Hi, we have a university group that wants to count the space debris that's too small to track from the ground. They need a 3U CubeSat with solar panels, an impact detector and a debris radar. Each order is one satellite to fly and one identical unit for the bench. I expect one order a year, so two satellites a year, each pair built for one customer.

The impact detector needs at least 800 cm² of sensing surface, and the radar must follow pieces closing at up to 15 km/s. I want 35 W or more from the panels in full sun. In the shade it draws 25 W for 36 minutes, and that may use only a fifth of the stored energy, so the batteries last. It should make a quarter turn about any axis in 30 seconds. The ground station listens near 437 MHz and 2.2 GHz. If the satellite ever goes flat and cold, it has to come back by itself once the sun returns.

It rides in a dispenser to the CubeSat Design Specification: 100 x 100 x 340.5 mm over the rails, rails 8.5 mm wide, 6 kg at most. This one gives us 10 mm of free room beyond the rails on each side. Everything must be off until it's out. Launch can push 600 N on a single rail foot, and count on 40 g for everything on board. We'll want to try whatever moves about 30 times on the ground before we ship. Parts and outside work should stay under €120,000 a satellite, not counting our own hours. We're a small satellite workshop with a three-axis mill and two people for assembly, and there's no money for moulds or special tooling.

---

**What the brief comes down to**

The body's faces are too small for the job. One long face takes seven solar cells of 39.5 x 69 mm. At 2.35 V and 0.45 A each they give 7.4 W, against 35 W. A detector board that fits a side face takes three piezo patches of 62 x 65 mm, 121 cm² against 800. Both surfaces must fold out, and the 10 mm beside the rails decides how much can be folded.

**Four faces, four folded packs**

The solar wings lie on the top and bottom, the detector wings on the two sides. Two panels a wing would give 30 W, so each wing has three: 42 cells and 44 W. Three detector leaves a side would give 725 cm², so each side has four.

I recess the wing covers by 4 mm and the detector covers by 6.5 mm, which leaves 14 and 16.5 mm to the dispenser. The bare wing pack is 11.6 mm high and the detector pack 13.4 mm. A fourth panel would make 15.8 mm and a fifth leaf 17 mm, and neither fits. The price is small circuit boards inside, 78 x 88 mm.

The wings open by 135°, into parallel planes along the body's diagonal, so all cells face the sun together. Opened by 180°, the lower wing would have nearly 6 mm of each inner cell under the rail. At 135° the cells begin about 1.6 mm outside the body's shadow. 90° would clear it too.

**Hinges that open once**

Motors on 14 fold and root lines would cost mass, money and wiring for one movement in orbit. Torsion springs do it, each line against a hard stop. Torque for both springs of a line, open to folded:

- Panel and leaf folds: 8 to 31 mNm. The flexible circuits across a detector fold resist with an estimated 1.5 mNm at the open end.
- Wing roots: 18 to 53 mNm.
- Detector roots: 21 to 87 mNm.
- Antennas, one spring each: 3 to 8 mNm.

A detector root swings four leaves, about 0.2 kg, through 180°. Its springs put in about 54 mNm x 3.14 rad = 170 mJ. A bought viscous damper of 30 mNm per rad/s takes most of that. The pack lands at about 0.7 rad/s with 1 mJ, or an estimated 10 mJ when the damper is hot and has half its drag.

The folds have no room for dampers. They land with an estimated 0.7 Nm on the detector and 1.1 Nm on a wing, which bends the hinge halves at up to 280 and 380 MPa. 6061 yields near 275 MPa, so the hinge halves are 7075, which yields near 500.

**Holding 40 g, then letting go**

Three panels at 40 g pull with 0.3 kg x 392 m/s² = 118 N. Ties at the ends would leave 316 mm of panel free. Four ties at mid-width leave 141 mm at most, and sag grows with the fourth power of length. Posts stand end to end through the panels and carry the clamping. One sprung bar serves two ties: its spring gives 29.3 N/mm x 4 mm = 117 N, which leaves an estimated 49 N in each tie, or 41 N with the weakest spring. The worst tie needs about 37 N.

Two straps hold each detector pack. Sprung cutter boards keep 32 N in them, so four edges pull with up to 128 N against 78 N.

Bought release units cost thousands of euros each, and there are twelve places to release. I use polyethylene line over pairs of small 10 ohm resistors that melt it, with two circuits for each kind of tie. A lid in the wing cover comes off for a new line, which keeps 30 ground trials practical.

**Body and rails**

Two identical side frames are milled from 7075, each with two rails on a 2.5 mm web. The weakest rail section, at the switch pocket, is about 30 mm², so 600 N gives 20 MPa, and under 40 MPa with the bending that the one-sided pocket adds. Milled 6061 bulkheads join the frames. The covers are 1 mm 5052 sheet, laser-cut and painted.

**Radar behind a plastic window**

At 95 GHz a horn mouth of 13.5 mm is enough, and one transmitting and three receiving horns stand in a row at 14.5 mm pitch. At 24 GHz equal horns would be 53 mm wide and need over 210 mm. At 15 km/s the beat is 2 x 15,000 / 0.00316 = 9.5 MHz, which the radar board must sample. The horns are milled into the plated block that also screens the electronics. The radome is polycarbonate, as metal would block the beam.

**Turning and power**

Opened out, I estimate 0.1 kg m² about the worst axis. A quarter turn in 30 s needs 4 x 0.1 x 1.57 / 30² = 0.7 mNm and 10.5 mNms. Each of the three wheels gives 2 mNm, and its flywheel alone stores about 28 mNms at 7,500 rpm. At 40 g the rotor loads its bearings with about 56 N, against a static rating near 200 N for a 623.

The shade takes 25 W x 0.6 h = 15 Wh. Six 18650 cells hold 73 Wh, just too little for one fifth. Eight hold 98 Wh. They form two batteries, and the second sits opposite the radar to balance it. Phenolic washers keep the heaters' warmth in the cradles. Sunlight switches the heaters on, and a converter from the wings feeds the bus, so neither needs a charged battery.

**How it is made at two a year**

Nothing needs a mould. Hinge halves, brackets and bulkheads are milled from a few sides, and the hinges' pin bores are reamed. Panel pads, tie posts and flywheels are turned, and the sheet covers are laser-cut. Panels and leaves are circuit boards, and one board outline serves all six solar panels. Cells, patches, motors, bearings, dampers, the 2.2 GHz transmitter and screws are bought.

**Leads across moving joints**

Thin flexible circuits loop over the folds, clamped at both ends to spare the solder. Leads at the roots twist along the hinge axis. Inside, the harness runs in an upper and a lower channel that stay open until the wing covers go on.

**Assembly and service**

The board stack, batteries, wheel deck, payload bulkhead and end plate go into the rear frame. The front frame closes the body and brings the radar. Side covers, detector wings and antennas follow, then the solar wings and their covers. In trials the wings hang by eyes at their free ends. In orbit the order is antennas, wings, detector roots, detector folds.

**Check against the brief**

- Sensing surface: met, 24 x 40.3 cm² = 967 cm². Half the patches face each way, and the two root leaves shade each other's backs.
- 15 km/s: to be tested.
- 35 W: met when new and cool, 44 W at the cells. Hot, it isn't shown: about 38 W at 80 °C is an estimate, and ageing and losses must still come off it. The margin is thin in use: if the chargers pull the strings down to 13 V, 13 V x 2.7 A is just 35 W. They must hold the strings at their best voltage.
- One fifth of the stored energy: met when new, 15% of the rated energy. Later, 75 of the 98 Wh must remain; I still have to work out what ageing, cold and converter losses take.
- Quarter turn in 30 s: met on the estimated inertia.
- 437 MHz and 2.2 GHz: two 170 mm quarter-wave blades and a patch; to be tested.
- Restart when flat and cold: to be tested. The heaters lift each battery at most 4 / 0.14 = 29 K above the frame, and less when only the sun feeds them, so the frame's lowest temperature must be calculated first.
- Dispenser: met in size, 100 x 100 x 340.5 mm over 8.5 mm rails; folded parts stand 8.9 mm beyond the rails when tied, of 10 allowed. A dispenser with the usual 6.5 mm won't take it. Sunk screw heads interrupt the rails' side faces, which its maker must accept; that answer isn't in yet.
- Mass: about 4.7 kg by estimate, to be weighed.
- Off until released: two rail switches and a pull-out pin each break the battery current; to be tested. Breaking the battery current alone would leave the converter from the wings running, and light on a folded wing could wake the bus too early. So each of the three has a second pole, and the converter runs only while all three are closed. The wings themselves feed that line, so the restart from flat needs no battery power.
- 600 N: met, under 40 MPa against 500.
- 40 g: met by calculation for the detector ties. For the wing ties it stays open: each loses 49 x 0.1 / 4 = 1.2 N for each 0.1 mm that the bar sinks as the line creeps, so 0.3 mm uses up the 4 N between 41 and 37. The creep must be measured before release, and a softer spring of the same force fitted if it is more. An antenna blade cut with a bow of 1.5° would press on its rests with about 33 times its weight, and could lift and rattle. The pressure grows with the bow, so the blades have 2°: 33 x 2 / 1.5 = 44 times. That is only a tenth over, and the tolerances of bow and rests need a sum of their own. At 40 g an antenna's tie must hold about 110 Nmm / 48.5 mm = 2.3 N, and it is set at 5 N. The wing pack's first resonance, near 130 Hz, is an estimate to be tested.
- 30 trials: to be tested. The springs work near 1,300 MPa, sized for few strokes, and the undamped folds need watching. A strap loses 1.3 N for each 0.1 mm of creep.
- €120,000: not costed; the parts list must be priced before release. Spring hinges, resistor cutters, the shared panel board and sheet covers serve it.

design.py (build123d, millimetres) builds the pieces and their assembly, and ends with product, the parts list, where each made piece names the folder of its shop programs. Its other words: bodies: what moves as one, the first standing still; joins: how the copies of a body hold; joints: a tree, each at 0 in the pose drawn; stops: copies that meet at the end of a range; springs: their two ends; cables: drawn only; order: each copy with the way it comes from, and how far; show: about six seconds of the product at work; stands: false if it is held, hung or bolted down; yearly: how many are made in a year; spec: the ratings, loads, sizes and flows of such a product; drives: what moves each axis; balances: it walks, flies, swims or balances. Part 1 of 3:

FILE: design.py
"""ADLER-1: a 3U CubeSat with two solar wings, two impact-detector wings and a debris radar, deployed.

Places are given from the body's centre: x along the body toward the detector, z up. The rear and lower
halves are the front and upper halves, turned 180 degrees about x.
"""

import math
from collections import defaultdict
from itertools import product as grid

from build123d import *


# Frame: rails, feet and edge radius to the CubeSat Design Specification. Folded parts keep out of the rails' 8.5 strips and
# stand 9 above them at most: it flies in a dispenser with 10 of side room, not in one with the specification's 6.5
LENGTH, SIDE, RAIL, RAIL_EDGE, FOOT = 340.5, 100, 8.5, 1, 6.75
RAIL_IN, BODY_END = SIDE / 2 - RAIL, LENGTH / 2 - FOOT
CORE_Y, CORE_Z, WEB, COVER = 40, 45, 2.5, 1  # half sizes of the ribs; the faces are recessed for the folded packs
FACE_Y = CORE_Y + WEB + COVER
BODY_START, FLANGE_IN, BAR = -157, 33, 10
RIB, RIB_WINDOW, RIB_PAD, RIB_SCREW = 6, (34, 40), (29, 34), 28
RIB_1, BATTERY_X, WHEEL_DECK_X, RIB_3, END_X = -155.5, -72, -20, 40, 156
STACK_RIB_NOTCH = 19  # clears the near releases' springs
STACK_FLOAT, RIB_SCREW_SEAT = 0.8, (6.4, 1)  # the board stack sets the second rib, whose screws stand in slots

# Covers
SEAM_X, SEAM = -124, 0.6
COVER_SCREWS = [*grid((-74, -68, -39, -21, -9, 9), (-37.5, 37.5)), (-91.5, -37.5), (-94.5, 37.5), (60, -16)]
HATCH_SCREWS = [(-148, -37.5), (-148, 37.5), (-130, -37.5)]
VENT = (-143, -126, 33.8, 36.8)
RADOME = [(70, -41.3), (129, -41.3), (129, -27), (146, -27), (146, -10), (105, -10), (105, -15), (70, -15)]
RADOME_SCREW, RADOME_EDGE_SCREWS = (134, -16), [(76, -37.5), (123, -37.5)]
REST_PADS, REST_PAD = [(31, -36), (31, 36)], 10
SUN_SIDE, SUN_TOP, SUN_DECK, SUN_END, SUN = (-105, -13), (148, 6), (-12, 37), (12, 37), 6
SUN_CARRIER, SUN_PLUG_HOLE = (10, 0.8), 4.5
SERVICE_Z, SERVICE, SAFETY_Z, SAFETY = 24, (9, 10), 8, 6
SERVICE_AT, SAFETY_AT = (7 - FACE_Y, SERVICE_Z), (10 - FACE_Y, SAFETY_Z)
LID_SCREW_Y, WING_LEAD_X, WING_LEAD_TWIST = 20, -40.6, (-27, -37)  # the wing's lead twists on the root's axis, beside the outer fold's flexes

# Solar panels
PANEL_X, PANEL_PITCH, PANEL_T, FOLD_GAP = (-155, 161), 78.5, 1.6, 4
PANEL_W = PANEL_PITCH - FOLD_GAP
CELL, CELL_T, CELL_CROP, CELL_PITCH = (39.5, 69), 0.35, 9, 42.5
CELL_X = [-149.5 + k * CELL_PITCH for k in range(3)] + [-8.5 + k * CELL_PITCH for k in range(4)]
CELL_TAB, CELL_TAB_Y = (1.8, 6, 0.1), 18  # the front contact's two tabs
STRIP_X, EAR_U, EAR_R, PAD_Y, FLEX_Y = -17, 5.5, 3, 22, 28.5
EAR_X = [x + 1 for x in CELL_X]  # hinge screws stand in the cells' cropped corners
EAR_Y = PANEL_PITCH / 2 - EAR_U
PANEL_HOLES = [*grid(EAR_X + [STRIP_X], (-EAR_Y, EAR_Y)), (STRIP_X, -PAD_Y), (STRIP_X, PAD_Y)]
ROOT_BAYS, INNER_BAYS, OUTER_BAYS = ([EAR_X[k] + CELL_PITCH / 2 for k in bays] for bays in ((1, 4), (0, 3), (0, 5)))
TAB_X, TAB_OUT, TAB_EYE = (-12, 9), 3.5, 1.5
PAD_X, PAD_D = (EAR_X[2], EAR_X[5]), 6

# Detector
LEAF_X, LEAF_L, LEAF_PITCH, LEAF_T = 282, 222, 79, 1
LEAF_W = LEAF_PITCH - FOLD_GAP
HEIGHT = 3 * LEAF_PITCH + LEAF_W / 2  # the body's centre above the lowest leaf's edge
TILE, TILE_T, TILE_PITCH, LEAF_WINDOW = (62, 65), 0.4, 67.5, (49, 52)
TILE_X = [-TILE_PITCH, 0, TILE_PITCH]
LEAF_HINGE, LEAF_SCREWS, LEAF_PAD_W = (12, 11.5), [(-3, 8.5), (3, 8.5)], 6.6  # the pad begins beyond the spring's legs
LEAF_HINGE_X = (LEAF_L - LEAF_HINGE[0]) / 2
LEAF_HOLES = [(s * LEAF_HINGE_X + x, t * (LEAF_PITCH / 2 - u)) for s, t in grid((-1, 1), repeat=2) for x, u in LEAF_SCREWS]
LEAF_FLEX, FLEX_APART, FLEX_T, ROOT_LEAD = (-80, 33.8), 5, 0.1, (-106, -11)
LEAD, LEAD_W, LEAD_CLAMP, CLAMP_OFF = 0.6, 3.6, (13, 2, 1.2), 2.5  # a ribbon of six cores; a clamp stands CLAMP_OFF before each solder pad
TONGUE, LUG_AT, LUG, LUG_SCREWS, LUG_EYE = (10, 52), [(108, 21), (108, -32)], (16, 9, 1.2), [(-5, 0), (0, 0)], 2.4

# Fold hinges: X is the axis, Y runs onto the board, Z is the side it folds to
STACK_GAP, BASE_GAP, PLATE, KNUCKLE_R, NOTCH_R, STRIP_W = 2.6, 1.6, 1.2, 1.6, 0.75, 4.5  # the gaps within a folded pack, and under it
FORK_LUGS, TONGUE_LUGS = [(-4, -1.6), (1.6, 4)], [(-1.5, 1.5)]
FOLD_PIN, WING_PIN, YOKE_PIN = (1.6, 18, 1.2, 2.4), (2, 18, 1.6, 2.4), (3, 24, 2, 3.5)  # shoulder screws: shoulder, its length, thread, its length
PIN_PLAY, SEAT_PLAY, SPRING_X, FOLD_LEG_SLANT, LEAD_IN = 0.05, 0.03, 4.3, 6, 0.3
SPIGOT, SPIGOT_HOLE, SPIGOT_SHORT = 3, 3.2, 0.1  # tapped spigots stand in the boards' holes, and give the M2 screws their thread

# Wing root
WING_AXIS, WING_SWING, WING_R = (39.5, 55.5), 135, 1.8
WING_OFFSET = WING_AXIS[1] - CORE_Z - COVER - BASE_GAP - PANEL_T
WING_BAR, WING_BAR_TOP, WING_SCREWS, WING_SCREW_Z, WING_WALL, NOSE = (-11, 14), -6.3, (-8, 10.5), 46.8, 0.7, 2
WING_LEG_SLANT = 11

# Hold-down
TIE_X, TIE_Y = [CELL_X[k] - (CELL_PITCH - CELL[0]) / 2 for k in (1, 2, 5, 6)], WING_AXIS[0] - PANEL_PITCH / 2  # between two cells, at mid-width
INNER_TIES, END_TIES, TIE_REACH = TIE_X[1:3], TIE_X[::3], CELL_PITCH / 2
RELEASE_X = [(inner + end) / 2 for inner, end in zip(INNER_TIES, END_TIES)]  # one release frees the ties on both its sides
TIE_POST, POST_PLAY, POST_HOLE, LINE_HOLE = (2.3, 1), 0.1, 3.6, 1.2
HOLDER_X, HOLDER_BAR, HOLDER_SHELF, HOLDER_BEAM, HOLDER_SCREWS, HOLDER_SCREW_Z = (-65, 89.5), (19, 5.8), (14, 14.2), (8, 3.6), (-6, 6), 44.5
HOLDER_DECK, HOLDER_SPINE, HOLDER_BOSS, END_FOOT, END_SCREW_Z = (63, 27), (10, 7.7), (12, 5.5), 6, 44.3
TROUGH, BRIDGE, CUTTER_SEAT = (52, 6.4, 1.5), (2.5, 1.5, 1.5), 3.3  # a bridge's reach inboard and outboard of its tie, and its thickness
TIE_BAR, BAR_FORK, BAR_SLOT, BAR_PIN = (45, 6, 3), (5, 4.9), (9.5, 2), (1.5, 6)
BAR_PIN_X, BAR_PIN_Z = TIE_REACH - 1, BAR_FORK[1] - 1.6
BAR_SPRING, BAR_SCREW = (1.5, 8, 5.5, 18, 15), (4, 16, 3, 3)  # 29 N/mm; 117 N when tied at 14; the bar stops at 13.7, and solid is 12.75
TIE_FLOOR_T, TIE_FLOOR_SCREWS, TIE_LID, TIE_LID_SCREWS = 1, [(-28.5, 0), (28.5, 0)], (55, 25), [(-TIE_REACH, -8), (TIE_REACH, 8)]
STRAP_X, STRAP_Z, FOLD_TIE, FOLD_TIE_HOLE = (23, -50), 39, (-105, 0), 2
SNUBBER, SNUBBER_X, END_SNUBBER_X, SADDLE = (12, 2), (-4, 72), -92.5, (8, 2.5, 1, 0.5, 3)  # on the leaves; a saddle's length, seat, lip, thickness and groove
PACK_HOLDER_AT, PACK_HOLDER, ANTENNA_REST, ANTENNA_REST_X, PACK_LEAD = (-111, -36.5), (21, 9, 3), (5, 4.5, 1.5), -117.5, (-106, -29)
CUTTER_X, CUTTER, TIE_SLOT = 0.8, (1.4, 3.6), (4.2, 1)
CUTTER_BOARD, CUTTER_BOARD_T, CUTTER_LEAD_X, GUIDES, GUIDE = (-8.5, 11.5, -4.2, 4.2), 1, 10, [(-6, 0), (6, 0)], (2.5, 7, 2, 2.3)
TIE_SPRING, SPRING_SEAT, SPRING_ROOF = (0.9, 6.2, 3, 8.5, 7.5), 6.4, 1  # wire, outside, active coils, free and fitted length; 13 N/mm, and 32 N when tied at 6; solid is 5.4
BUSH, TIE_BUSH, LEAD_BUSH, BUSH_PRESS = (5, 2, 2.8), (3, 1.2, 2.5), (8, 2.5, 7), 0.06

# Detector root: X is the axis, Y runs toward the leaves, Z outward
YOKE_X, YOKE_R, YOKE_FACE, YOKE_T, YOKE_W = 152, 3, -2.4, 2, 82
YOKE_Y = FACE_Y + BASE_GAP + 4 * LEAF_T + 3 * STACK_GAP + YOKE_FACE
YOKE_LUG, BRACKET_LUGS, BRACKET_T = (31.4, 37.4), [(13.8, 17.3), (37.5, 41)], 3.5
YOKE_SCREWS = [(x, 13.5) for x in (-21, -7, 7, 21)]
BRACKET_SCREWS, TIP_ROOM = [(-36, -9.5), (36, -9.5), (-7, 5.5), (7, 5.5)], (4, 1.5)  # and the room behind the frame for their tips
DAMPER, DAMPER_X, DAMPER_SHAFT, DAMPER_FOOT, DAMPER_LUG = 8, (-13.3, -5.3), (3, 2), (9.5, 1.5), (-5, -2.4)  # the shaft's diameter and flats; the foot's reach and thickness
DAMPER_SCREWS = [(sum(DAMPER_X) / 2 + dx, -6.8) for dx in (-2.1, 2.1)]
YOKE_HOLES, LUG_HOLES = [(YOKE_X + u - LEAF_X, x) for x, u in YOKE_SCREWS], [(x + dx, y) for x, y in LUG_AT for dx, _ in LUG_SCREWS]

# Antennas: quarter-wave blades
ANTENNA_AT, ANTENNA_L, ANTENNA_T, ANTENNA_R, ANTENNA_TAIL, ANTENNA_PEG = (-161, -56.9, -27), 170, 1.5, 2, 6, 4.3
ANTENNA_EDGE, ANTENNA_PIN, EARTH_TAG_AT = [(20, 2), (70, -0.8)], 1.5, (-37.5, -24)
BOW_AT, BOW_ANGLE, BOW_R = 84, 2, 450  # a blade is cut bowed toward the body, and its tie draws it straight
BLADE_RESTS, BLADE_REST, BLADE_NOTCH = (116, 163), (4, 5), (1.9, 1)  # along the blade: beside the strap, and at the tip
BRAID_SLACK = 7  # the bight of the feed's braid, which lets the blade fold
ANTENNA_LUGS, ANTENNA_SCREWS = [(-9, -6), (0.85, 3.85)], [(-11.7, 0.75), (6.5, 0.75)]
DECK, DECK_NOTCH, DECK_WEB, END_WEB, COAX_Y = 96, 40.8, 2.5, 2.5, 16
COAX_HOLES = [(COAX_Y, SUN_DECK[1]), (-COAX_Y, -SUN_DECK[1])]
S_PATCH, S_FEED = (60, 44), (0, 18)  # ground plate, patch
GNSS_PATCH, GNSS_AT, GNSS_FEED = (30, 18), (-108, 17), (-108, 22)  # on the rear cover, clear of the detector wings
DECK_LEADS = [*COAX_HOLES, S_FEED]  # grommets

# Springs: wire, coil radius, whole turns, further angle, legs, preload in degrees. They open once in orbit and some tens of
# times in ground trials, so they are sized for a static load
FOLD_SPRING = (0.5, 1.25, 20, 2 * FOLD_LEG_SLANT, (3.5, 3.5), 60)  # the legs end 1 short of the solar cells
WING_SPRING = (0.6, 1.6, 16, WING_SWING - 90 + WING_LEG_SLANT, (7.6, 9), 70)
YOKE_SPRING = (0.7, 2.05, 17, 0, (6, 8), 60)
ANTENNA_SPRING = (0.4, 1.2, 9, 300, (4.6, 4.6), 50)
COIL_GAP = 0.05

# Boards and their stack; PC/104 practice, cut down for the recessed faces
BOARD, BOARD_T, BOARD_NOTCH, SPACER = (78, 88), 1.6, (25, 35), (6, 15)
RODS, ROD_L, ROD_HOLE = [*grid((-33, 33), (-38, 38))], 90, 3.2
ATTITUDE_HOLES = [(33, 38), (33, -38), (-33, 38), (-34, -18)]
BOARD_X = [RIB_1 + RIB + k * (BOARD_T + SPACER[1]) for k in range(4)]
RIB_2, ATTITUDE_X = BOARD_X[3] + BOARD_T + SPACER[1], WHEEL_DECK_X - SPACER[1]
STACK_PLUG_AT, STACK_PLUG, STACK_SOCKET_H, STACK_HEADER_H = (30.5, -8), (5, 25.4), 12, 2.5
S_BAND_AT, S_BAND, S_BAND_SCREWS = (-8, -6), (44, 40, 9), [*grid((-19, 19), (-17, 17))]
LANE_Z, SOCKET_Y, SOCKET_AXIS, SOCKET_TALL = 38.5, 33, 1.5, 8.5  # the harness channels; mouths of the sockets
POWER_SOCKETS = {"wing": 21, "switch": -21.5, "battery": 8.5, "payload battery": -9.5, "attitude trunk": -9, "payload trunk": 8}
CUTTER_SOCKETS = {"near wing tie": (14, 1), "far wing tie": (-21, 1), "near strap": (14, -1), "far strap": (-7, -1), "antenna tie": (-21, -1)}  # on the power board's back
ATTITUDE_SOCKETS = {"bus in": (POWER_SOCKETS["attitude trunk"], -1), "z wheel": (17, 1), "x y wheels": (17.5, -1), "z torquer": (-17.5, 1), "y torquer": (-18, -1), "x torquer": (2, 1)}
DETECTOR_SOCKETS = {"front": -20, "rear": 20, "radar": -6, "trunk": 12}
GNSS_LANE, SUN_LANE = 20, -14

# Battery, wheels, torquers, rail switches
BATTERY_CELL, BATTERY_PITCH, CRADLE, CRADLE_EAR, CRADLE_SCREW, BATTERY_TAB = (18.4, 65), 19.5, (21, 50), 7, 18, (8, 0.2)
GUARD, GUARD_Z, GUARD_LEADS = (41, 16, 3.5), 14, (16, 0, -16)  # the protection module; its pads for plus, middle and minus
BATTERY_BORE, BATTERY_POLE = 18.7, (6.6, 1.2)  # the bore takes the largest 18650 of IEC 61960
CRADLE_WASHER, CRADLE_GAP = (6, 3.2, 3), 0.5  # the cradles touch the frame by four phenolic washers only: 0.14 W/K each cradle, radiation included
BATTERY_Y, PAYLOAD_BATTERY_Y = [(k - 1.5) * BATTERY_PITCH for k in range(4)], CORE_Y - CRADLE_WASHER[2] - CRADLE[0] - CRADLE_EAR
WHEEL, WHEEL_H, WHEEL_BORE, WHEEL_FLOOR, WHEEL_POST, WHEEL_LID = 50, 20, 46, 2, (16, 10), 2
WHEEL_SCREWS, WHEEL_SIDE_SCREWS, WHEEL_LEAD = [*grid((-20.5, 20.5), repeat=2)], [*grid((-16, 16), (5, 15))], (12.25, 21.2)
WHEEL_GROOVE, WHEEL_BOSS, END_STOP, END_PLAY = (5, 1.2), 27, (3, 4), 0.03  # the leads' groove; the set screw over the shaft, and its gap
WHEEL_LEDGE, BOND = (40, 1), 0.05  # the base's seat in the housing; the play of a bonded seat
BEARING, BEARING_Z, BEARING_PRESS, WAVE = (3, 10, 4), (6, 19), 0.004, 0.5  # 623, on journals ground to k5
FLYWHEEL, FLYWHEEL_Z, FLYWHEEL_EDGE, SHAFT_SEAT, SEAT_LEAD, PRESS = (44, 30, 15, 5), 3, 0.5, 5, 0.2, 0.03
STATOR, STATOR_Z, MAGNET, SCREEN_T = (23, 8), 3.5, (24, 9), 1
WHEEL_BOARD, WHEEL_BOARD_Z, WHEEL_SOCKET = 48, 23, (-3, 17)
X_WHEEL, Y_WHEEL, Z_WHEEL = (-14.5, -18.5), (12, -8), (-14.5, 9)
TORQUER, TORQUER_SCREW, Y_TORQUER, Z_TORQUER, COIL_AT, COIL = (60, 9), 27, (0, -30), (-22, 5), (11, 4), (52, 42, 8)
SWITCH_POCKET, SWITCH, SWITCH_LEAD_WAY = (-164, -141, 42.6, 48.6), (11, 5.8, 5.5), (2.4, 3.7)
PLUNGER, PLUNGER_OUT, PLUNGER_TRAVEL = 2.4, 2, 3  # pressed flush with the rail's foot, it has 1 of travel left

# Radar
RADAR, RADAR_T, RADAR_CAVITY, RADAR_FLOOR, RADAR_LEDGE = (57, 147, -40, 32), 28, (66, 138, -36, 28), 14, 20
RADAR_SCREWS, RADAR_LID_SCREWS = [*grid((61, 143), (-26, 26))], [*grid((61.5, 142.5), (-35, 27))]
HORNS, HORN, HORN_ANGLE, WAVEGUIDE = [(78 + 14.5 * k, -24) for k in range(4)], 13.5, 40, 2.4  # 20 dB each at 95 GHz
RADAR_CENTRE, RADAR_BOARD, RADAR_BOARD_SCREWS, RADAR_SOCKET, RADAR_WINDOW = (102, -4), (70, 62), [*grid((-31.5, 31.5), (-27.5, 27.5))], (78, 14), (20, 10)
FRONT_END, FRONT_END_AT, FRONT_END_PINS = (50, 16, 5), (100, -24), (20.5, 2.5)
FRONT_END_SCREWS, FRONT_END_SEAT, FRONT_END_DOWELS, DOWEL = [*grid((-14.5, 14.5), (-5.3, 5.3))], 2.2, [(-21.5, 5.3), (21.5, -5.3)], (2, 6, 3.5)  # a dowel's depth in the block comes last
DIAMOND_HEAD = (1.98, 0.5, 1.4)  # of the second pin: diameter, land, width; with the round pin it takes up 0.07 either way in the holes' distance
DIAMOND_SHANK, DIAMOND_SEAT = 3, 2.98  # pressed in, so that it cannot turn; the front end covers its shoulder

CLEAR, BLIND = {2: 2.2, 2.5: 2.7, 3: 3.4}, {2: 4.5, 2.5: 5.5, 3: 7.5}  # clearance holes; depths of blind threads
SLIM_SEAT, PAD_SEAT, REST_PAD_SEAT = 4.4, 1.6, 0.6  # counterbores for slim heads: diameter, depths
RAIL_SCREW_SEAT, WHEEL_SCREW_SEAT = (4.2, 2.2), (5, 3.5)
CUT, UP, DOWN = Mode.SUBTRACT, (Align.CENTER, Align.CENTER, Align.MIN), (Align.CENTER, Align.CENTER, Align.MAX)


# Features that many pieces share

def patch(x0, x1, y0, y1, r=0, mode=Mode.ADD):
    """A rectangle between its sides, in the open sketch."""
    with Locations(((x0 + x1) / 2, (y0 + y1) / 2)):
        if r:
            RectangleRounded(abs(x1 - x0), abs(y1 - y0), r, mode=mode)
        else:
            Rectangle(abs(x1 - x0), abs(y1 - y0), mode=mode)


def discs(spots, d, mode=CUT):
    with Locations(*spots):
        Circle(d / 2, mode=mode)


def round_off(sketch, r, corners):
    fillet([sketch.vertices().sort_by_distance((*c, 0))[0] for c in corners], r)


def holes(face, spots, d, depth, sink=0, angle=90):
    """Holes down from a plane, countersunk to the diameter sink."""
    with Locations(face), Locations(*spots):
        Cylinder(d / 2, depth, align=DOWN, mode=CUT)
        if sink:
            Cone(d / 2, sink / 2, (sink - d) / 2 / math.tan(math.radians(angle / 2)), align=DOWN, mode=CUT)


def level(z):
    return Plane.XY.offset(z)


def underside(z):
    """Looks down at height z; spots on it are given by under()."""
    return Plane((0, 0, z), x_dir=(1, 0, 0), z_dir=(0, 0, -1))


def under(spots):
    return [(x, -y) for x, y in spots]


def lugs(spans, r, foot, overhung=False):
    """Round-topped lugs about the X axis, standing on the height foot; an overhung one stands on its +Y half only."""
    for x0, x1 in spans:
        with BuildSketch(Plane.YZ.offset(x0)) as lug:
            Circle(r)
            patch(0 if overhung else -r, r, foot, 0)
        extrude(Plane.YZ.offset(x0) * lug.sketch_local, x1 - x0)


def spigots(spots, plate, board_t, z=0):
    """Spigots for a board that lies at the height z, tapped M2 through them and the plate below."""
    with Locations(level(z)), Locations(*spots):
        Cylinder(SPIGOT / 2, board_t - SPIGOT_SHORT, align=UP)
    holes(level(z + board_t), spots, 2, board_t + plate)


def pin_bore(x0, x1, d):
    """A reamed bore along X, with a lead-in at x1."""
    holes(Plane.YZ.offset(x1), [(0, 0)], d, x1 - x0, d + 2 * LEAD_IN)


def pin_seat(spans, pin):
    """For a shoulder screw: the far lug is tapped, and the near one reamed in line with it."""
    (x0, x1), near = spans
    holes(Plane.YZ.offset(x1), [(0, 0)], pin[2], x1 - x0)
    pin_bore(*near, pin[0] + SEAT_PLAY)


def edge_holes(t, across=(), upright=(), depth=RIB):
    """Tapped holes in a bulkhead's edges: M3 for the side frames, M2 for the wing covers."""
    for s in (-1, 1):
        for y in across:
            holes(Plane((s * CORE_Y, y, t), z_dir=(s, 0, 0)), [(0, 0)], 3, depth)
        for x in upright:
            holes(Plane((x, s * CORE_Z, t), z_dir=(0, s, 0)), [(0, 0)], 2, CORE_Z - RIB_WINDOW[1])


def rib_window():
    with BuildSketch() as window:
        RectangleRounded(2 * RIB_WINDOW[0], 2 * RIB_PAD[1], 3)
        RectangleRounded(2 * RIB_PAD[0], 2 * RIB_WINDOW[1], 3)
        round_off(window, 1.5, grid((-RIB_PAD[0], RIB_PAD[0]), (-RIB_PAD[1], RIB_PAD[1])))
    return window.sketch


def square(side):
    return [*grid((-side / 2, side / 2), repeat=2)]


def shifted(spots, to):
    return [(x + to[0], y + to[1]) for x, y in spots]


# Frame and covers

FRAME_SCREWS = [*grid([x + RIB / 2 for x in (RIB_1, WHEEL_DECK_X, RIB_3, END_X)], (-RIB_SCREW, RIB_SCREW))]
RIB_SLOTS = [*grid([RIB_2 + RIB / 2], (-RIB_SCREW, RIB_SCREW))]
CRADLE_SCREWS = [*grid([BATTERY_X + CRADLE[0] + CRADLE_EAR / 2], (-CRADLE_SCREW, CRADLE_SCREW))]
BRACKET_HOLES = [(YOKE_X + u, x) for x, u in BRACKET_SCREWS]
ANTENNA_TIE = (PACK_HOLDER_AT[0] - sum(CUTTER_BOARD[:2]) / 2, PACK_HOLDER_AT[1])
PACK_HOLDER_HOLES, STRAP_HOLES = shifted(GUIDES, ANTENNA_TIE), [*grid(STRAP_X, (-STRAP_Z, STRAP_Z))]
HOLDER_FEET = [(min(tie - HOLDER_BEAM[0] / 2, x - HOLDER_BAR[0] / 2), x + HOLDER_BAR[0] / 2) for tie, x in zip(INNER_TIES, HOLDER_X)]
HOLDER_HOLES = [(x + dx, HOLDER_SCREW_Z) for x in HOLDER_X for dx in HOLDER_SCREWS] + [(x, END_SCREW_Z) for x in END_TIES]
HOLDER_ROOT_HOLES = [(x, -WING_SCREW_Z) for x in INNER_TIES] + [(x, -END_SCREW_Z) for x in END_TIES]
WING_BRACKET_HOLES = [(x + dx, -WING_SCREW_Z) for x in ROOT_BAYS for dx in WING_SCREWS]
LID_SCREWS = [*grid([RIB_1 + RIB / 2, *INNER_TIES, END_X + RIB / 2], (-LID_SCREW_Y, LID_SCREW_Y))]
GNSS_HOLES = shifted(square(GNSS_PATCH[0] - 7), GNSS_AT)
FRAME_T, SWITCH_Y, SWITCH_Z = SIDE / 2 - CORE_Y, sum(SWITCH_POCKET[2:]) / 2, 5.75


def make_side_frame():
    """Two rails on a lattice web. X along the body, Z outward. The web is."""
    bars = sorted({x for x, _ in FRAME_SCREWS + RIB_SLOTS + CRADLE_SCREWS})
    windows = [(a + BAR / 2, b - BAR / 2) for a, b in zip(bars[:4], bars[1:5])] + [(RADAR_CAVITY[0], RADAR_CAVITY[1] + 1)]
    with BuildPart() as frame:
        with BuildSketch():
            patch(BODY_START, BODY_END, -CORE_Z, CORE_Z)
            for x0, x1 in windows:
                patch(x0, x1, -FLANGE_IN, FLANGE_IN, 4, CUT)
            patch(VENT[0] - 1, VENT[1] + 1, FLANGE_IN - 6, VENT[3] + 0.2, 2, CUT)
            with Locations(*RIB_SLOTS):
                SlotCenterToCenter(2 * STACK_FLOAT, CLEAR[3], mode=CUT)
        extrude(amount=WEB)
        with BuildSketch(level(RAIL_IN - CORE_Y)):
            for s in (-1, 1):
                patch(-LENGTH / 2, LENGTH / 2, s * RAIL_IN, s * SIDE / 2)
        extrude(amount=RAIL)
        corners = frame.edges().filter_by(Axis.X).group_by(Axis.Z)[-1].sort_by(Axis.Y)
        fillet([corners[0], corners[-1]], RAIL_EDGE)
        with BuildSketch():  # the tie holders reach the rails through these pockets
            for x0, x1 in HOLDER_FEET + [(x - HOLDER_BEAM[0] / 2, x + HOLDER_BEAM[0] / 2) for x in END_TIES]:
                patch(x0 - 2, x1 + 2, CORE_Z - HOLDER_BEAM[1] - 0.5, SIDE / 2, 2)
            for x in TIE_X:
                patch(x - HOLDER_BEAM[0] / 2 - 2, x + HOLDER_BEAM[0] / 2 + 2, -SIDE / 2, HOLDER_BEAM[1] + 0.5 - CORE_Z, 2)
        extrude(amount=RAIL_IN - CORE_Y, mode=CUT)
        with BuildSketch(level(WEB)), Locations(*RIB_SLOTS):
            SlotCenterToCenter(2 * STACK_FLOAT, RIB_SCREW_SEAT[0])
        extrude(amount=-RIB_SCREW_SEAT[1], mode=CUT)
        with BuildSketch():
            patch(*SWITCH_POCKET, 1.5)
        extrude(amount=SWITCH_Z + SWITCH[2] / 2, mode=CUT)
        holes(Plane((-LENGTH / 2, SWITCH_Y, SWITCH_Z), z_dir=(-1, 0, 0)), [(0, 0)], PLUNGER + 0.2, 8)
        holes(level(WEB), FRAME_SCREWS + CRADLE_SCREWS + RADAR_SCREWS, CLEAR[3], WEB, 6.72)
        holes(level(WEB), COVER_SCREWS + HATCH_SCREWS + REST_PADS + PACK_HOLDER_HOLES + RADOME_EDGE_SCREWS, 2, WEB)
        holes(level(WEB), STRAP_HOLES, TIE_BUSH[0], WEB)
        for x in STRAP_X:  # a release's spring and its two guide screws
            holes(underside(0), under([(x, -STRAP_Z)]), SPRING_SEAT, WEB - SPRING_ROOF)
            holes(level(WEB), shifted(GUIDES, (x, -STRAP_Z)), 2, WEB)
        holes(level(WEB), BRACKET_HOLES, 2.5, WEB)
        holes(level(WEB), [(YOKE_X, 0)], LEAD_BUSH[0] + 0.5, WEB)
        holes(level(FRAME_T), WING_BRACKET_HOLES + HOLDER_HOLES + HOLDER_ROOT_HOLES, CLEAR[2], RAIL)
        holes(level(FRAME_T), WING_BRACKET_HOLES + HOLDER_HOLES + HOLDER_ROOT_HOLES, *RAIL_SCREW_SEAT)
    return frame.part


def make_switch_stop():
    """Fills the rail's pocket behind the switch, and takes its thrust. The lead passes in its rebate"""
    length, (_, w, h), (way, deep) = SWITCH_POCKET[1] - SWITCH_POCKET[0] - SWITCH[0] - 2 * BOND, SWITCH, SWITCH_LEAD_WAY
    with BuildPart() as stop:
        with BuildSketch():
            patch(0, length, -w / 2, w / 2, 1.5)
        extrude(amount=h)
        with BuildSketch():
            patch(0, length, -w / 2, way - w / 2)
        extrude(amount=deep, mode=CUT)
    return stop.part


def make_rib():
    """Carries the stack's rods, or the detector board"""
    with BuildPart() as rib:
        with BuildSketch():
            RectangleRounded(2 * CORE_Y, 2 * CORE_Z, 1)
            add(rib_window(), mode=CUT)
            discs(RODS, CLEAR[3])
        extrude(amount=RIB)
        edge_holes(RIB / 2, (-RIB_SCREW, RIB_SCREW), (-LID_SCREW_Y, LID_SCREW_Y))
    return rib.part


def make_stack_rib():
    """Ends the board stack. The near releases and the harness lie in its two notches"""
    with BuildPart() as rib:
        with BuildSketch():
            RectangleRounded(2 * CORE_Y, 2 * CORE_Z, 1)
            for y0, y1 in both_ends([(STACK_RIB_NOTCH, SIDE / 2)]):
                patch(-RIB_PAD[0], RIB_PAD[0], y0, y1, 3, CUT)
            RectangleRounded(2 * RIB_WINDOW[0], 2 * (STACK_RIB_NOTCH - RIB), 3, mode=CUT)
            discs(RODS, CLEAR[3])
        extrude(amount=RIB)
        edge_holes(RIB / 2, (-RIB_SCREW, RIB_SCREW), depth=BLIND[3])
    return rib.part


def make_end_plate():
    """A rib with a closed web"""
    with BuildPart() as plate:
        with BuildSketch():
            RectangleRounded(2 * CORE_Y, 2 * CORE_Z, 1)
            discs([SUN_END], SUN_PLUG_HOLE)
            discs([(s * (CORE_Y + TIP_ROOM[0] / 2 - TIP_ROOM[1]), z) for s in (-1, 1) for z, _ in BRACKET_SCREWS[2:]], TIP_ROOM[0])
        extrude(amount=RIB)
        extrude(rib_window(), RIB - END_WEB, mode=CUT)
        edge_holes(RIB / 2, (-RIB_SCREW, RIB_SCREW), (-LID_SCREW_Y, LID_SCREW_Y))
    return plate.part


def make_antenna_deck():
    """The dark end plate. It carries both antennas, the S-band patch and the stack's rods."""
    t, top = BODY_START + BODY_END, RIB_1 + BODY_END
    with BuildPart() as deck:
        with BuildSketch() as outline:
            RectangleRounded(DECK, 2 * DECK_NOTCH, 1)
            RectangleRounded(2 * DECK_NOTCH, DECK, 1)
            round_off(outline, 1.5, square(2 * DECK_NOTCH))
        extrude(amount=t)
        with BuildSketch(level(t)):
            RectangleRounded(2 * CORE_Y - 0.4, 2 * CORE_Z - 0.4, 5)
        extrude(amount=top - t)
        extrude(level(DECK_WEB) * rib_window(), top, mode=CUT)
        holes(level(top), RODS, 3, top)
        holes(level(DECK_WEB), square(S_PATCH[0] - 7), 2, DECK_WEB)
        holes(level(DECK_WEB), DECK_LEADS, BUSH[0], DECK_WEB)
        holes(level(DECK_WEB), [SUN_DECK], SUN_PLUG_HOLE, DECK_WEB)
        holes(level(top), [(s * EARTH_TAG_AT[0], s * EARTH_TAG_AT[1]) for s in (-1, 1)], 2, top)
        for s, (x, n) in grid((-1, 1), ANTENNA_SCREWS):
            holes(Plane((-s * DECK / 2, s * (ANTENNA_AT[2] + x), ANTENNA_AT[0] + n + BODY_END), z_dir=(-s, 0, 0)), [(0, 0)], 2, BLIND[2.5])
    return deck.part


def sun_window(at):
    with Locations(at):
        RectangleRounded(SUN + 0.5, SUN + 0.5, 0.5, mode=CUT)


def face_cover():
    with BuildSketch() as cover:
        patch(SEAM_X + SEAM / 2, BODY_END, 0.2 - RAIL_IN, RAIL_IN - 0.2, 1)
        discs(COVER_SCREWS + REST_PADS + PACK_HOLDER_HOLES, CLEAR[2])
        discs(BRACKET_HOLES, CLEAR[2.5])
        discs([(YOKE_X, 0)], LEAD_BUSH[0] + 0.5)
        discs([PACK_LEAD], BUSH[0])
        sun_window(SUN_SIDE)
        for x, z in STRAP_HOLES:
            with Locations((x, math.copysign(RAIL_IN, z))):
                SlotCenterToCenter(2 * (RAIL_IN - STRAP_Z), TIE_BUSH[0] + 0.4, 90, mode=CUT)
    return cover.sketch


def make_front_cover():
    """Has the radome's notch, the service port and the hole for the remove-before-flight pin."""
    service_x = BOARD_X[2] + BOARD_T
    with BuildPart() as cover:
        with BuildSketch():
            add(face_cover())
            with BuildSketch(mode=CUT):
                Polygon(*RADOME, align=None)
                offset(amount=0.2)
            patch(service_x - STACK_FLOAT, service_x + SERVICE[0] + STACK_FLOAT, SERVICE_Z - SERVICE[1] / 2 - 0.4, SERVICE_Z + SERVICE[1] / 2 + 0.4, 0.5, CUT)
            discs([(BOARD_X[3] - 4.5, SAFETY_Z)], SAFETY + 2 * STACK_FLOAT)
        extrude(amount=COVER)
    return cover.part


def make_rear_cover():
    """As the front cover, without its openings; it carries the navigation patch"""
    with BuildPart() as cover:
        with BuildSketch():
            add(face_cover())
            discs(GNSS_HOLES, CLEAR[2])
            discs([GNSS_FEED], BUSH[0])
        extrude(amount=COVER)
    return cover.part


def make_hatch():
    with BuildPart() as hatch:
        with BuildSketch():
            patch(BODY_START + 0.2, SEAM_X - SEAM / 2, 0.2 - RAIL_IN, RAIL_IN - 0.2, 1)
            patch(*VENT, 1.2, CUT)
            discs(HATCH_SCREWS, CLEAR[2])
        extrude(amount=COVER)
    return hatch.part


def make_wing_cover():
    """The cream face on which a wing folds."""
    edge = RAIL_IN - 0.2
    with BuildPart() as cover:
        with BuildSketch():
            patch(BODY_START + 0.2, END_X + RIB, -edge, edge, 1)
            for x, tie in zip(ROOT_BAYS, INNER_TIES):
                patch(x + WING_BAR[0] - 0.5, tie + HOLDER_BEAM[0] / 2 + 0.5, WING_AXIS[0] - WING_R - 0.5, edge + 2, 0.5, CUT)
            for x, (w, h) in grid(HOLDER_X, (HOLDER_BAR, HOLDER_SHELF)):
                patch(x - w / 2 - 0.5, x + w / 2 + 0.5, -edge - 2, h + 0.5 - RAIL_IN, 1, CUT)
            patch(WING_LEAD_X - 2, WING_LEAD_X + 2, edge - 4.5, edge + 2, 1, CUT)
            discs(LID_SCREWS, CLEAR[2])
            for x, (y0, y1) in grid(END_TIES, both_ends([(RAIL_IN - END_FOOT - 0.5, edge + 2)])):
                patch(x - HOLDER_BEAM[0] / 2 - 0.5, x + HOLDER_BEAM[0] / 2 + 0.5, y0, y1, 0.5, CUT)
            with Locations(*grid(RELEASE_X, [TIE_Y])):
                RectangleRounded(TIE_LID[0] + SEAM, TIE_LID[1] + SEAM, 2, mode=CUT)
            sun_window(SUN_TOP)
        extrude(amount=COVER)
    return cover.part


def make_tie_lid():
    """Flush in the wing cover. It comes off for a new line, and shields the cells from the cutters"""
    with BuildPart() as lid:
        with BuildSketch():
            RectangleRounded(*TIE_LID, 2)
            discs([(-TIE_REACH, 0), (TIE_REACH, 0)], POST_HOLE)
            discs(TIE_LID_SCREWS, CLEAR[2])
        extrude(amount=COVER)
    return lid.part


def make_radome():
    with BuildPart() as radome:
        with BuildSketch() as outline:
            Polygon(*RADOME, align=None)
            fillet(outline.vertices(), 0.5)
            discs([RADOME_SCREW] + RADOME_EDGE_SCREWS, CLEAR[2])
        extrude(amount=COVER)
    return radome.part


def make_rest_pad():
    """The folded detector lies on two of these."""
    with BuildPart() as pad:
        with BuildSketch():
            RectangleRounded(REST_PAD, REST_PAD, 1)
            discs([(0, 0)], CLEAR[2])
        extrude(amount=BASE_GAP)
        holes(level(BASE_GAP), [(0, 0)], SLIM_SEAT, REST_PAD_SEAT)
    return pad.part


# Hinges

def hinge_half(plate, screws, board_t, fork):
    """A plate behind the board, with lugs that rise through the gap. Two halves butt at Y = 0: the open stop.

    The knuckles overhang that edge, so the tongue's plate is whole beside its lug. The fork's slot lets the tongue in.
    """
    foot, depth = -STACK_GAP / 2 - board_t - PLATE, KNUCKLE_R + 0.1 + NOTCH_R
    spans = FORK_LUGS if fork else TONGUE_LUGS
    with BuildPart() as half:
        with BuildSketch() as outline:
            add(plate)
            if fork:
                patch(spans[0][1], spans[1][0], -2, depth, NOTCH_R, CUT)
        extrude(level(foot) * outline.sketch, PLATE)
        spigots(screws, PLATE, board_t, foot + PLATE)
        lugs(spans, KNUCKLE_R, foot, overhung=True)
        if fork:
            pin_seat(spans, FOLD_PIN)
        else:
            pin_bore(*spans[0], FOLD_PIN[0] + PIN_PLAY)
    return half.part


PANEL_EARS = [(-CELL_PITCH / 2, EAR_U), (CELL_PITCH / 2, EAR_U)]


def panel_plate(edge=0):
    """A strip in the panel's margin, with an ear in two of the cells' cropped corners."""
    with BuildSketch() as plate:
        patch(-CELL_PITCH / 2, CELL_PITCH / 2, edge, STRIP_W)
        for x, u in PANEL_EARS:
            patch(x - EAR_R, x + EAR_R, edge, u)
        discs(PANEL_EARS, 2 * EAR_R, Mode.ADD)
        round_off(plate, NOTCH_R, [(s * (CELL_PITCH / 2 - EAR_R), STRIP_W) for s in (-1, 1)])
    return plate.sketch


def leaf_plate():
    with BuildSketch() as plate:
        patch(-LEAF_HINGE[0] / 2, LEAF_HINGE[0] / 2, 0, LEAF_HINGE[1])
        fillet(plate.vertices().group_by(Axis.Y)[-1], 1.5)
    return plate.sketch


def make_panel_fork():
    return hinge_half(panel_plate(), PANEL_EARS, PANEL_T, fork=True)


def make_panel_tongue():
    return hinge_half(panel_plate(), PANEL_EARS, PANEL_T, fork=False)


def make_leaf_fork():
    return hinge_half(leaf_plate(), LEAF_SCREWS, LEAF_T, fork=True)


def make_left_leaf_fork():
    """The pins go in from the middle of the leaf, so each fold has a fork of either hand."""
    with BuildPart() as fork:
        add(make_leaf_fork())
        mirror(about=Plane.YZ, mode=Mode.REPLACE)
    return fork.part


def make_leaf_tongue():
    return hinge_half(leaf_plate(), LEAF_SCREWS, LEAF_T, fork=False)


def make_leaf_pad():
    """The folded stop. Its counterbores also take the facing leaf's screw heads."""
    with BuildPart() as pad:
        with BuildSketch():
            patch(-LEAF_HINGE[0] / 2, LEAF_HINGE[0] / 2, LEAF_SCREWS[0][1] - LEAF_PAD_W / 2, LEAF_SCREWS[0][1] + LEAF_PAD_W / 2, 1)
            discs(LEAF_SCREWS, CLEAR[2])
        extrude(amount=STACK_GAP)
        holes(level(STACK_GAP), LEAF_SCREWS, SLIM_SEAT, PAD_SEAT)
    return pad.part


def make_panel_pad():
    """The folded stop between two solar panels"""
    spigot = PANEL_T - SPIGOT_SHORT
    with BuildPart() as pad:
        with BuildSketch(Plane.XZ):
            patch(1, SPIGOT / 2, 0, spigot)
            patch(1, PAD_D / 2, spigot, spigot + STACK_GAP)
        revolve(axis=Axis.Z)
    return pad.part


def make_wing_arm():
    """The moving half of a wing's root hinge. Its nose lands on the bracket's ledge at 135 degrees; the nose's back slopes, so that the outer panel's edge swings past it."""
    edge, foot, step = WING_R + 0.1, -WING_OFFSET - PANEL_T - PLATE, -WING_OFFSET - SPIGOT_SHORT
    touch, tip = (Vector(along, -WING_R).rotate(Axis.Z, -WING_SWING) for along in (0, -NOSE))
    back = touch.rotate(Axis.Z, -2 * math.degrees(math.atan2(NOSE, WING_R)))
    x0, x1 = TONGUE_LUGS[0]
    with BuildPart() as arm:
        with BuildSketch(level(foot)):
            add(panel_plate(edge))
        extrude(amount=PLATE)
        spigots(PANEL_EARS, PLATE, PANEL_T, foot + PLATE)
        with BuildSketch(Plane.YZ.offset(x0)):
            Circle(WING_R)
            Polygon((0, foot), (edge, foot), (edge, step), (WING_R, step), (WING_R, 0), (0, 0), align=None)
            Polygon((0, 0), (back.X, back.Y), (tip.X, tip.Y), (touch.X, touch.Y), align=None)
        extrude(amount=x1 - x0)
        pin_bore(x0, x1, WING_PIN[0] + PIN_PLAY)
    return arm.part


def make_wing_bracket():
    """Screwed to a rail's inner face. Y is outboard; the wall between its lugs is the open stop."""
    back, foot, slot = RAIL_IN - WING_AXIS[0], CORE_Z - WING_AXIS[1], FORK_LUGS[1][0]
    with BuildPart() as bracket:
        with BuildSketch(level(foot)):
            patch(*WING_BAR, -WING_R, back)
        extrude(amount=WING_BAR_TOP - foot)
        with BuildSketch(Plane.YZ.offset(FORK_LUGS[0][0])):
            patch(-WING_R, back, foot, 0)
            discs([((back - WING_R) / 2, 0)], back + WING_R, Mode.ADD)
        extrude(amount=2 * FORK_LUGS[1][1])
        with BuildSketch(Plane.YZ.offset(-slot)):
            patch(-back, WING_WALL, foot, back)
            patch(-back, back, -WING_R, back)
        extrude(amount=2 * slot, mode=CUT)
        with BuildSketch(Plane.XZ.offset(-WING_WALL)):  # seat of the spring's leg
            patch(FORK_LUGS[1][1], FORK_LUGS[1][1] + 2.4, WING_BAR_TOP - 2.2, WING_BAR_TOP + 2, 1)
        extrude(amount=2 * back, mode=CUT)
        holes(Plane.XZ.offset(WING_R), [(x, WING_SCREW_Z - WING_AXIS[1]) for x in WING_SCREWS], 2, back + WING_R)
        pin_seat(FORK_LUGS, WING_PIN)
    return bracket.part


def both_ends(spans):
    return [span for x0, x1 in spans for span in ((-x1, -x0), (x0, x1))]


def yoke_bores(inner, outer, d, lead_in=LEAD_IN):
    for s in (-1, 1):
        holes(Plane((s * outer, 0, 0), z_dir=(s, 0, 0)), [(0, 0)], d, outer - inner, lead_in and d + 2 * lead_in)


def make_detector_yoke():
    """Carries the root leaf, and lands on the bracket's ledges at 180 degrees. Its slotted lug turns the damper."""
    foot, neck, reach = YOKE_FACE - YOKE_T, YOKE_R + 1.2, LEAF_X - LEAF_L / 2 - YOKE_X - 1
    spans = [*both_ends([YOKE_LUG]), DAMPER_LUG]
    with BuildPart() as yoke:
        with BuildSketch(level(foot)) as outline:
            patch(-YOKE_W / 2, YOKE_W / 2, neck, reach, 2)
            for x0, x1 in spans:
                patch(x0, x1, -YOKE_R, neck)
            round_off(outline, 1, [(x, neck) for span in spans for x in span])
            discs(YOKE_SCREWS, 2)
        extrude(amount=YOKE_T)
        lugs(spans, YOKE_R, foot)
        with Locations((sum(DAMPER_LUG) / 2, 0, -DAMPER_SHAFT[0] / 2 - 0.2)):
            Box(DAMPER, DAMPER_SHAFT[1] + 2 * PIN_PLAY, 2 * YOKE_R, align=UP, mode=CUT)
        yoke_bores(*YOKE_LUG, YOKE_PIN[0] + PIN_PLAY)
    return yoke.part


def make_detector_bracket():
    """The fixed half of the detector's root hinge: four lugs, a shelf for each spring, two ledges and the damper's pedestal."""
    foot, inner, pedestal, back = FACE_Y - YOKE_Y, BRACKET_LUGS[0][0], DAMPER_X[1] + 0.2, -DAMPER_FOOT[0] - 1
    with BuildPart() as bracket:
        with BuildSketch(level(foot)) as base:
            patch(-YOKE_W / 2, YOKE_W / 2, -6, 10)
            for x0, x1 in both_ends([(28, YOKE_W / 2)]):
                patch(x0, x1, -14, -6)
            patch(-inner, pedestal, back, -6)
            fillet(base.vertices(), 2)
            discs(BRACKET_SCREWS, CLEAR[2.5])
            discs([(0, 0)], LEAD_BUSH[0])
        extrude(amount=BRACKET_T)
        with BuildSketch(level(foot)):
            patch(-BRACKET_LUGS[0][1], pedestal, back, YOKE_R)
            add(base.sketch_local, mode=Mode.INTERSECT)
        extrude(amount=-DAMPER / 2 - foot)
        holes(level(-DAMPER / 2), DAMPER_SCREWS, 2, BLIND[2])
        with BuildSketch(level(foot)) as shelf:
            for x0, x1 in both_ends([(inner, YOKE_LUG[0] - 0.4)]):
                patch(x0, x1, -6, -YOKE_R)
            for x0, x1 in both_ends(BRACKET_LUGS[:1]):
                patch(x0, x1, -YOKE_R, YOKE_R)
            round_off(shelf, 2, [(s * BRACKET_LUGS[0][1], -YOKE_R) for s in (-1, 1)])
        extrude(amount=YOKE_FACE - foot)
        with BuildSketch(level(foot)):
            for x0, x1 in both_ends([(22, 34)]):
                patch(x0, x1, 6, 10)
        extrude(amount=YOKE_FACE - YOKE_T - foot)
        lugs(both_ends(BRACKET_LUGS), YOKE_R, foot)
        yoke_bores(*BRACKET_LUGS[0], YOKE_PIN[2], 0)
        yoke_bores(*BRACKET_LUGS[1], YOKE_PIN[0] + SEAT_PLAY)
    return bracket.part


def coil_length(wire, _radius, turns, angle, *_):
    return (wire + COIL_GAP) * (turns + angle / 360) + wire


def torsion_spring(wire, radius, turns, angle, legs, _preload):
    """Right-handed about X, its coils shown as a ring. Folding winds it tighter."""
    length = coil_length(wire, radius, turns, angle)
    with BuildPart() as spring:
        with BuildSketch(Plane.YZ):
            Circle(radius + wire / 2)
            Circle(radius - wire / 2, mode=CUT)
        extrude(amount=length)
        with Locations(Pos(wire / 2, 0, -radius) * Rot(90, 0, 0)):
            Cylinder(0.49 * wire, legs[0], align=UP)
        with Locations(Rot(angle, 0, 0) * Pos(length - wire / 2, 0, -radius) * Rot(-90, 0, 0)):
            Cylinder(0.49 * wire, legs[1], align=UP)
    return spring.part


def make_fold_spring():
    return torsion_spring(*FOLD_SPRING)


def make_wing_spring():
    return torsion_spring(*WING_SPRING)


def make_yoke_spring():
    return torsion_spring(*YOKE_SPRING)


def make_antenna_spring():
    return torsion_spring(*ANTENNA_SPRING)


# Wings and detector

def board(w, h, t, spots, d, r=1):
    with BuildPart() as bare:
        with BuildSketch():
            RectangleRounded(w, h, r)
            discs(spots, d)
        extrude(amount=t)
    return bare.part


def make_solar_panel():
    with BuildPart() as panel:
        with BuildSketch():
            patch(*PANEL_X, -PANEL_W / 2, PANEL_W / 2, 1)
            discs(PANEL_HOLES, SPIGOT_HOLE)
            discs([(x, 0) for x in TIE_X], TIE_POST[0] + POST_PLAY)
        extrude(amount=PANEL_T)
    return panel.part


def make_solar_cell():
    """Its back is the plus pole; two tabs bring the front contact down beside it."""
    with BuildPart() as cell:
        with BuildSketch() as outline:
            patch(0, CELL[0], -CELL[1] / 2, CELL[1] / 2)
            chamfer(outline.vertices().group_by(Axis.X)[0], CELL_CROP)
        extrude(amount=CELL_T)
        with Locations(*grid([CELL[0] + CELL_TAB[0] / 2], (-CELL_TAB_Y, CELL_TAB_Y))):
            Box(*CELL_TAB, align=UP)
    return cell.part

def leaf(root):
    with BuildPart() as frame:
        with BuildSketch() as outline:
            Rectangle(LEAF_L, LEAF_W)
            if root:
                patch(-LEAF_L / 2 - TONGUE[0], -LEAF_L / 2, -TONGUE[1] / 2, TONGUE[1] / 2)
            fillet(outline.vertices(), 1)
            with Locations(*[(x, 0) for x in TILE_X]):
                RectangleRounded(*LEAF_WINDOW, 1, mode=CUT)
            discs([h for h in LEAF_HOLES if h[1] > 0] + LUG_HOLES if root else LEAF_HOLES, SPIGOT_HOLE)
            if root:
                discs(YOKE_HOLES, CLEAR[2])
                with Locations(FOLD_TIE):
                    SlotOverall(*TIE_SLOT, mode=CUT)  # its cutters lie across the leaf's bending
            else:
                discs([FOLD_TIE], FOLD_TIE_HOLE)
        extrude(amount=LEAF_T)
    return frame.part


def make_root_leaf():
    return leaf(root=True)


def make_leaf():
    return leaf(root=False)


def make_tile():
    return slab(*TILE, TILE_T)


# Hold-down and release

# Every tie is a braided polyethylene line that lies on two cutters and presses them onto their pads; their bodies touch nothing
# else. Each kind of tie has two circuits of its own.
# Wings: four ties at mid-width, by two lines of 0.5. A line runs down one column of posts, under a pin of the sprung tie bar, over
# the cutters, under the other pin and up the next column; both its ends have a crimp sleeve that is staked on the outer panel.
# Each tie holds 49 N, and 42 g ask 39 N of it; the pack then bends by 0.65, and its first mode lies near 130 Hz.
# A new line is laid from outside with the wing open and the tie lid off, and drawn until the bar has lifted by 1.
# The other ties are loops of 0.4 line through the slot of a board, round the two cutters that bridge it.
# Detector packs: two loops are straps over the pack, by saddles and over columns of snubbers, to a crimp sleeve behind the frame.
# Their four boards float on springs, which keep 32 N on each loop, and lose 1.3 N for each 0.1 of creep.
# Detector folds: a loop from the root leaf's cutters through the other three leaves, tied at 5 N, keeps the pack shut while it swings.
# Antennas: a loop draws the bowed blade into the holder's notch, at 5 N. It then lies straight, 0.4 over the strap, and presses
# on two rests of the root leaf with 44 times its weight.

TAB_SCREWS = [(x, EAR_U - FOLD_GAP / 2) for x in (STRIP_X, EAR_X[3])]


def make_tip_tab():
    """A wing hangs by its eye in ground trials. Y runs from the panel's edge onto it; Z = 0 is its face."""
    with BuildPart() as tab:
        with BuildSketch() as outline:
            patch(STRIP_X - 3.5, EAR_X[3] + EAR_R, 0, TAB_SCREWS[0][1] + EAR_R)
            patch(*TAB_X, -TAB_OUT, STRIP_W - FOLD_GAP / 2)
            fillet(outline.vertices(), 0.8)
            discs([(sum(TAB_X) / 2, -1.4)], TAB_EYE)
        extrude(amount=-PLATE)
        spigots(TAB_SCREWS, PLATE, PANEL_T)
    return tab.part


def make_tie_lug():
    """On the root leaf's free end; the detector hangs by its eye in ground trials. Z = 0 is the leaf's face."""
    with BuildPart() as lug:
        with BuildSketch():
            RectangleRounded(*LUG[:2], 2)
            discs([(5.2, 0)], LUG_EYE)
        extrude(amount=-LUG[2])
        spigots(LUG_SCREWS, LUG[2], LEAF_T)
    return lug.part


def tie_holder(k):
    """Two beams from rail to rail under the wing cover, joined by the trough of the tie bar. The posts stand on two slotted
    bridges, and the cutter board lies across the middle. X = 0 is midway between the ties, Z = 0 the cover's seat."""
    (w, t), (length, width), side = HOLDER_BEAM, HOLDER_DECK, (1, -1)[k]
    inner, end, shelf, x0, x1 = (x - RELEASE_X[k] for x in (INNER_TIES[k], END_TIES[k], HOLDER_X[k], *HOLDER_FEET[k]))
    foot, middle = RAIL_IN - WING_AXIS[0] + WING_R, Plane((0, TIE_Y, 0), x_dir=(side, 0, 0), z_dir=(0, 0, 1))
    tail, head, half = CUTTER_BOARD[0] - 0.2, CUTTER_BOARD[1] + 0.2, CUTTER_BOARD[3] + 0.2
    with BuildPart() as holder:
        with BuildSketch() as outline:
            for x in (inner, end):
                patch(x - w / 2, x + w / 2, -RAIL_IN, RAIL_IN)
            patch(x0, x1, -RAIL_IN, HOLDER_SHELF[1] - RAIL_IN)
            patch(-length / 2, length / 2, TIE_Y - width / 2, TIE_Y + width / 2)
            fillet(outline.vertices().filter_by_position(Axis.Y, 1 - RAIL_IN, RAIL_IN - 1), 2)
        extrude(amount=-t)
        with BuildSketch(middle) as boss:
            RectangleRounded(length, HOLDER_SPINE[0], 2)
            patch(-HOLDER_BOSS[0] / 2, HOLDER_BOSS[0] / 2, tail - 1, width / 2, 2)
            round_off(boss, 2, [(s * HOLDER_BOSS[0] / 2, u * HOLDER_SPINE[0] / 2) for s, u in grid((-1, 1), repeat=2)])
        extrude(amount=-HOLDER_BOSS[1])
        with BuildSketch(middle):
            RectangleRounded(length, HOLDER_SPINE[0], 2)
        extrude(amount=-HOLDER_SPINE[1])
        for (a, b), top in ((HOLDER_SHELF, COVER), (HOLDER_BAR, COVER + BASE_GAP)):  # the wing's edge lies on the bar
            with BuildSketch():
                patch(shelf - a / 2, shelf + a / 2, -RAIL_IN, b - RAIL_IN)
            extrude(amount=top)
        with BuildSketch():
            patch(inner - w / 2, inner + w / 2, RAIL_IN - foot, RAIL_IN)
        extrude(amount=WING_AXIS[1] + WING_BAR_TOP - CORE_Z)
        with Locations(*[(end, s * (RAIL_IN - END_FOOT / 2)) for s in (-1, 1)]):
            Box(w, END_FOOT, COVER, align=UP)
        with BuildSketch(middle):
            RectangleRounded(*TROUGH)
            for a, b in both_ends([(TIE_REACH - BRIDGE[0], TIE_REACH + BRIDGE[1])]):
                patch(a, b, -TROUGH[1], TROUGH[1], mode=CUT)
            fillet(vertices().filter_by(lambda v: abs(v.X) <= TIE_REACH + BRIDGE[1]), 1)
            for s in (-1, 1):
                SlotCenterPoint((s * (TIE_REACH + 1), 0), (s * TIE_REACH, 0), LINE_HOLE)
        extrude(amount=-BRIDGE[2], mode=CUT)
        with BuildSketch(middle.offset(-BRIDGE[2])):
            RectangleRounded(*TROUGH)
        extrude(amount=-HOLDER_SPINE[1], mode=CUT)
        for start, depth in ((tail, CUTTER_SEAT), (CUTTER_LEAD_X - 1.5, HOLDER_BOSS[1])):  # the board's seat, and the way of its lead
            with BuildSketch(middle):
                patch(-half, half, start, head, 1.2)
            extrude(amount=-depth, mode=CUT)
        holes(middle.offset(-CUTTER_SEAT), [at[::-1] for at in GUIDES], 2, HOLDER_BOSS[1])
        holes(level(0), [(inner, -LID_SCREW_Y), (inner, LID_SCREW_Y), *shifted(TIE_LID_SCREWS, (0, TIE_Y))], 2, t)
        holes(underside(-HOLDER_SPINE[1]), shifted(TIE_FLOOR_SCREWS, (0, -TIE_Y)), 2, BLIND[2] + 0.5)
        holes(Plane.XZ.offset(RAIL_IN), [(shelf + x, HOLDER_SCREW_Z - CORE_Z) for x in HOLDER_SCREWS], 2, BLIND[2] + 0.5)
        holes(Plane((inner, RAIL_IN, WING_SCREW_Z - CORE_Z), z_dir=(0, 1, 0)), [(0, 0)], 2, foot)
        for s in (-1, 1):
            holes(Plane((end, s * RAIL_IN, END_SCREW_Z - CORE_Z), z_dir=(0, s, 0)), [(0, 0)], 2, BLIND[2] + 0.5)
    return holder.part


def make_wing_tie_holder():
    return tie_holder(0)


def make_far_tie_holder():
    return tie_holder(1)


def make_tie_bar():
    """Its spring draws it inward, and the line runs under a pin in each forked end"""
    length, w, t = TIE_BAR
    with BuildPart() as bar:
        Box(*TIE_BAR, align=UP)
        with Locations(*[(s * (length - BAR_FORK[0]) / 2, 0) for s in (-1, 1)]):
            Box(BAR_FORK[0], w, BAR_FORK[1], align=UP)
        with BuildSketch(), Locations((-length / 2, 0), (length / 2, 0)):
            SlotOverall(2 * BAR_SLOT[0], BAR_SLOT[1])
        extrude(amount=BAR_FORK[1], mode=CUT)
        holes(level(t), [(0, 0)], BAR_SCREW[2], t)
        holes(Plane.XZ.offset(w / 2), [(-BAR_PIN_X, BAR_PIN_Z), (BAR_PIN_X, BAR_PIN_Z)], BAR_PIN[0], w, BAR_PIN[0] + 2 * LEAD_IN)
    return bar.part


def make_tie_floor():
    """Shuts the trough against the battery and the boards, and seats the bar's spring"""
    with BuildPart() as floor:
        with BuildSketch():
            RectangleRounded(HOLDER_DECK[0], HOLDER_SPINE[0], 2)
            discs(TIE_FLOOR_SCREWS, CLEAR[2])
            discs([(0, 0)], BAR_SCREW[0] + 0.2)
        extrude(amount=TIE_FLOOR_T)
    return floor.part


def make_blade_rest():
    """Bonded on the root leaf's back; the folded antenna lies in its notch"""
    floor = -ANTENNA_AT[1] - ANTENNA_EDGE[1][1] - (YOKE_Y - YOKE_FACE)
    with BuildPart() as rest:
        Box(*BLADE_REST, floor + BLADE_NOTCH[1], align=UP)
        with Locations((0, 0, floor)):
            Box(BLADE_REST[0], *BLADE_NOTCH, align=UP, mode=CUT)
    return rest.part


def make_pack_tie_holder():
    """Carries the antenna's cutter board as a bridge, and the notched rest in which the folded blade lies. The origin is under the tie."""
    (w, h, t), (length, width, notch), middle = PACK_HOLDER, ANTENNA_REST, sum(CUTTER_BOARD[:2]) / 2
    x, y = ANTENNA_REST_X - ANTENNA_TIE[0], ANTENNA_AT[2] - ANTENNA_TIE[1]
    (s0, u0), (s1, u1) = ANTENNA_EDGE
    floor = round(-ANTENNA_AT[1] - FACE_Y - u0 - (u1 - u0) * (ANTENNA_REST_X - length / 2 - ANTENNA_AT[0] - s0) / (s1 - s0), 1)
    with BuildPart() as holder:
        with BuildSketch() as outline:
            patch(middle - w / 2, middle + w / 2, -h / 2, h / 2, 1)
            patch(x - length / 2, x + length / 2, 0, y + width / 2)
            round_off(outline, 1.5, [(x + length / 2, h / 2)])
            RectangleRounded(6, 6, 1.5, mode=CUT)
            discs(GUIDES, CLEAR[2])
        extrude(amount=t)
        with BuildSketch(level(t)):  # room for the lead's solder joints
            patch(CUTTER_LEAD_X - 1.5, w, -h, h)
        extrude(amount=-1, mode=CUT)
        with Locations((x, y)):
            Box(length, width, floor + notch, align=UP)
        with Locations((x, y, floor)):
            Box(length, ANTENNA_T + 0.2, notch, align=UP, mode=CUT)
    return holder.part
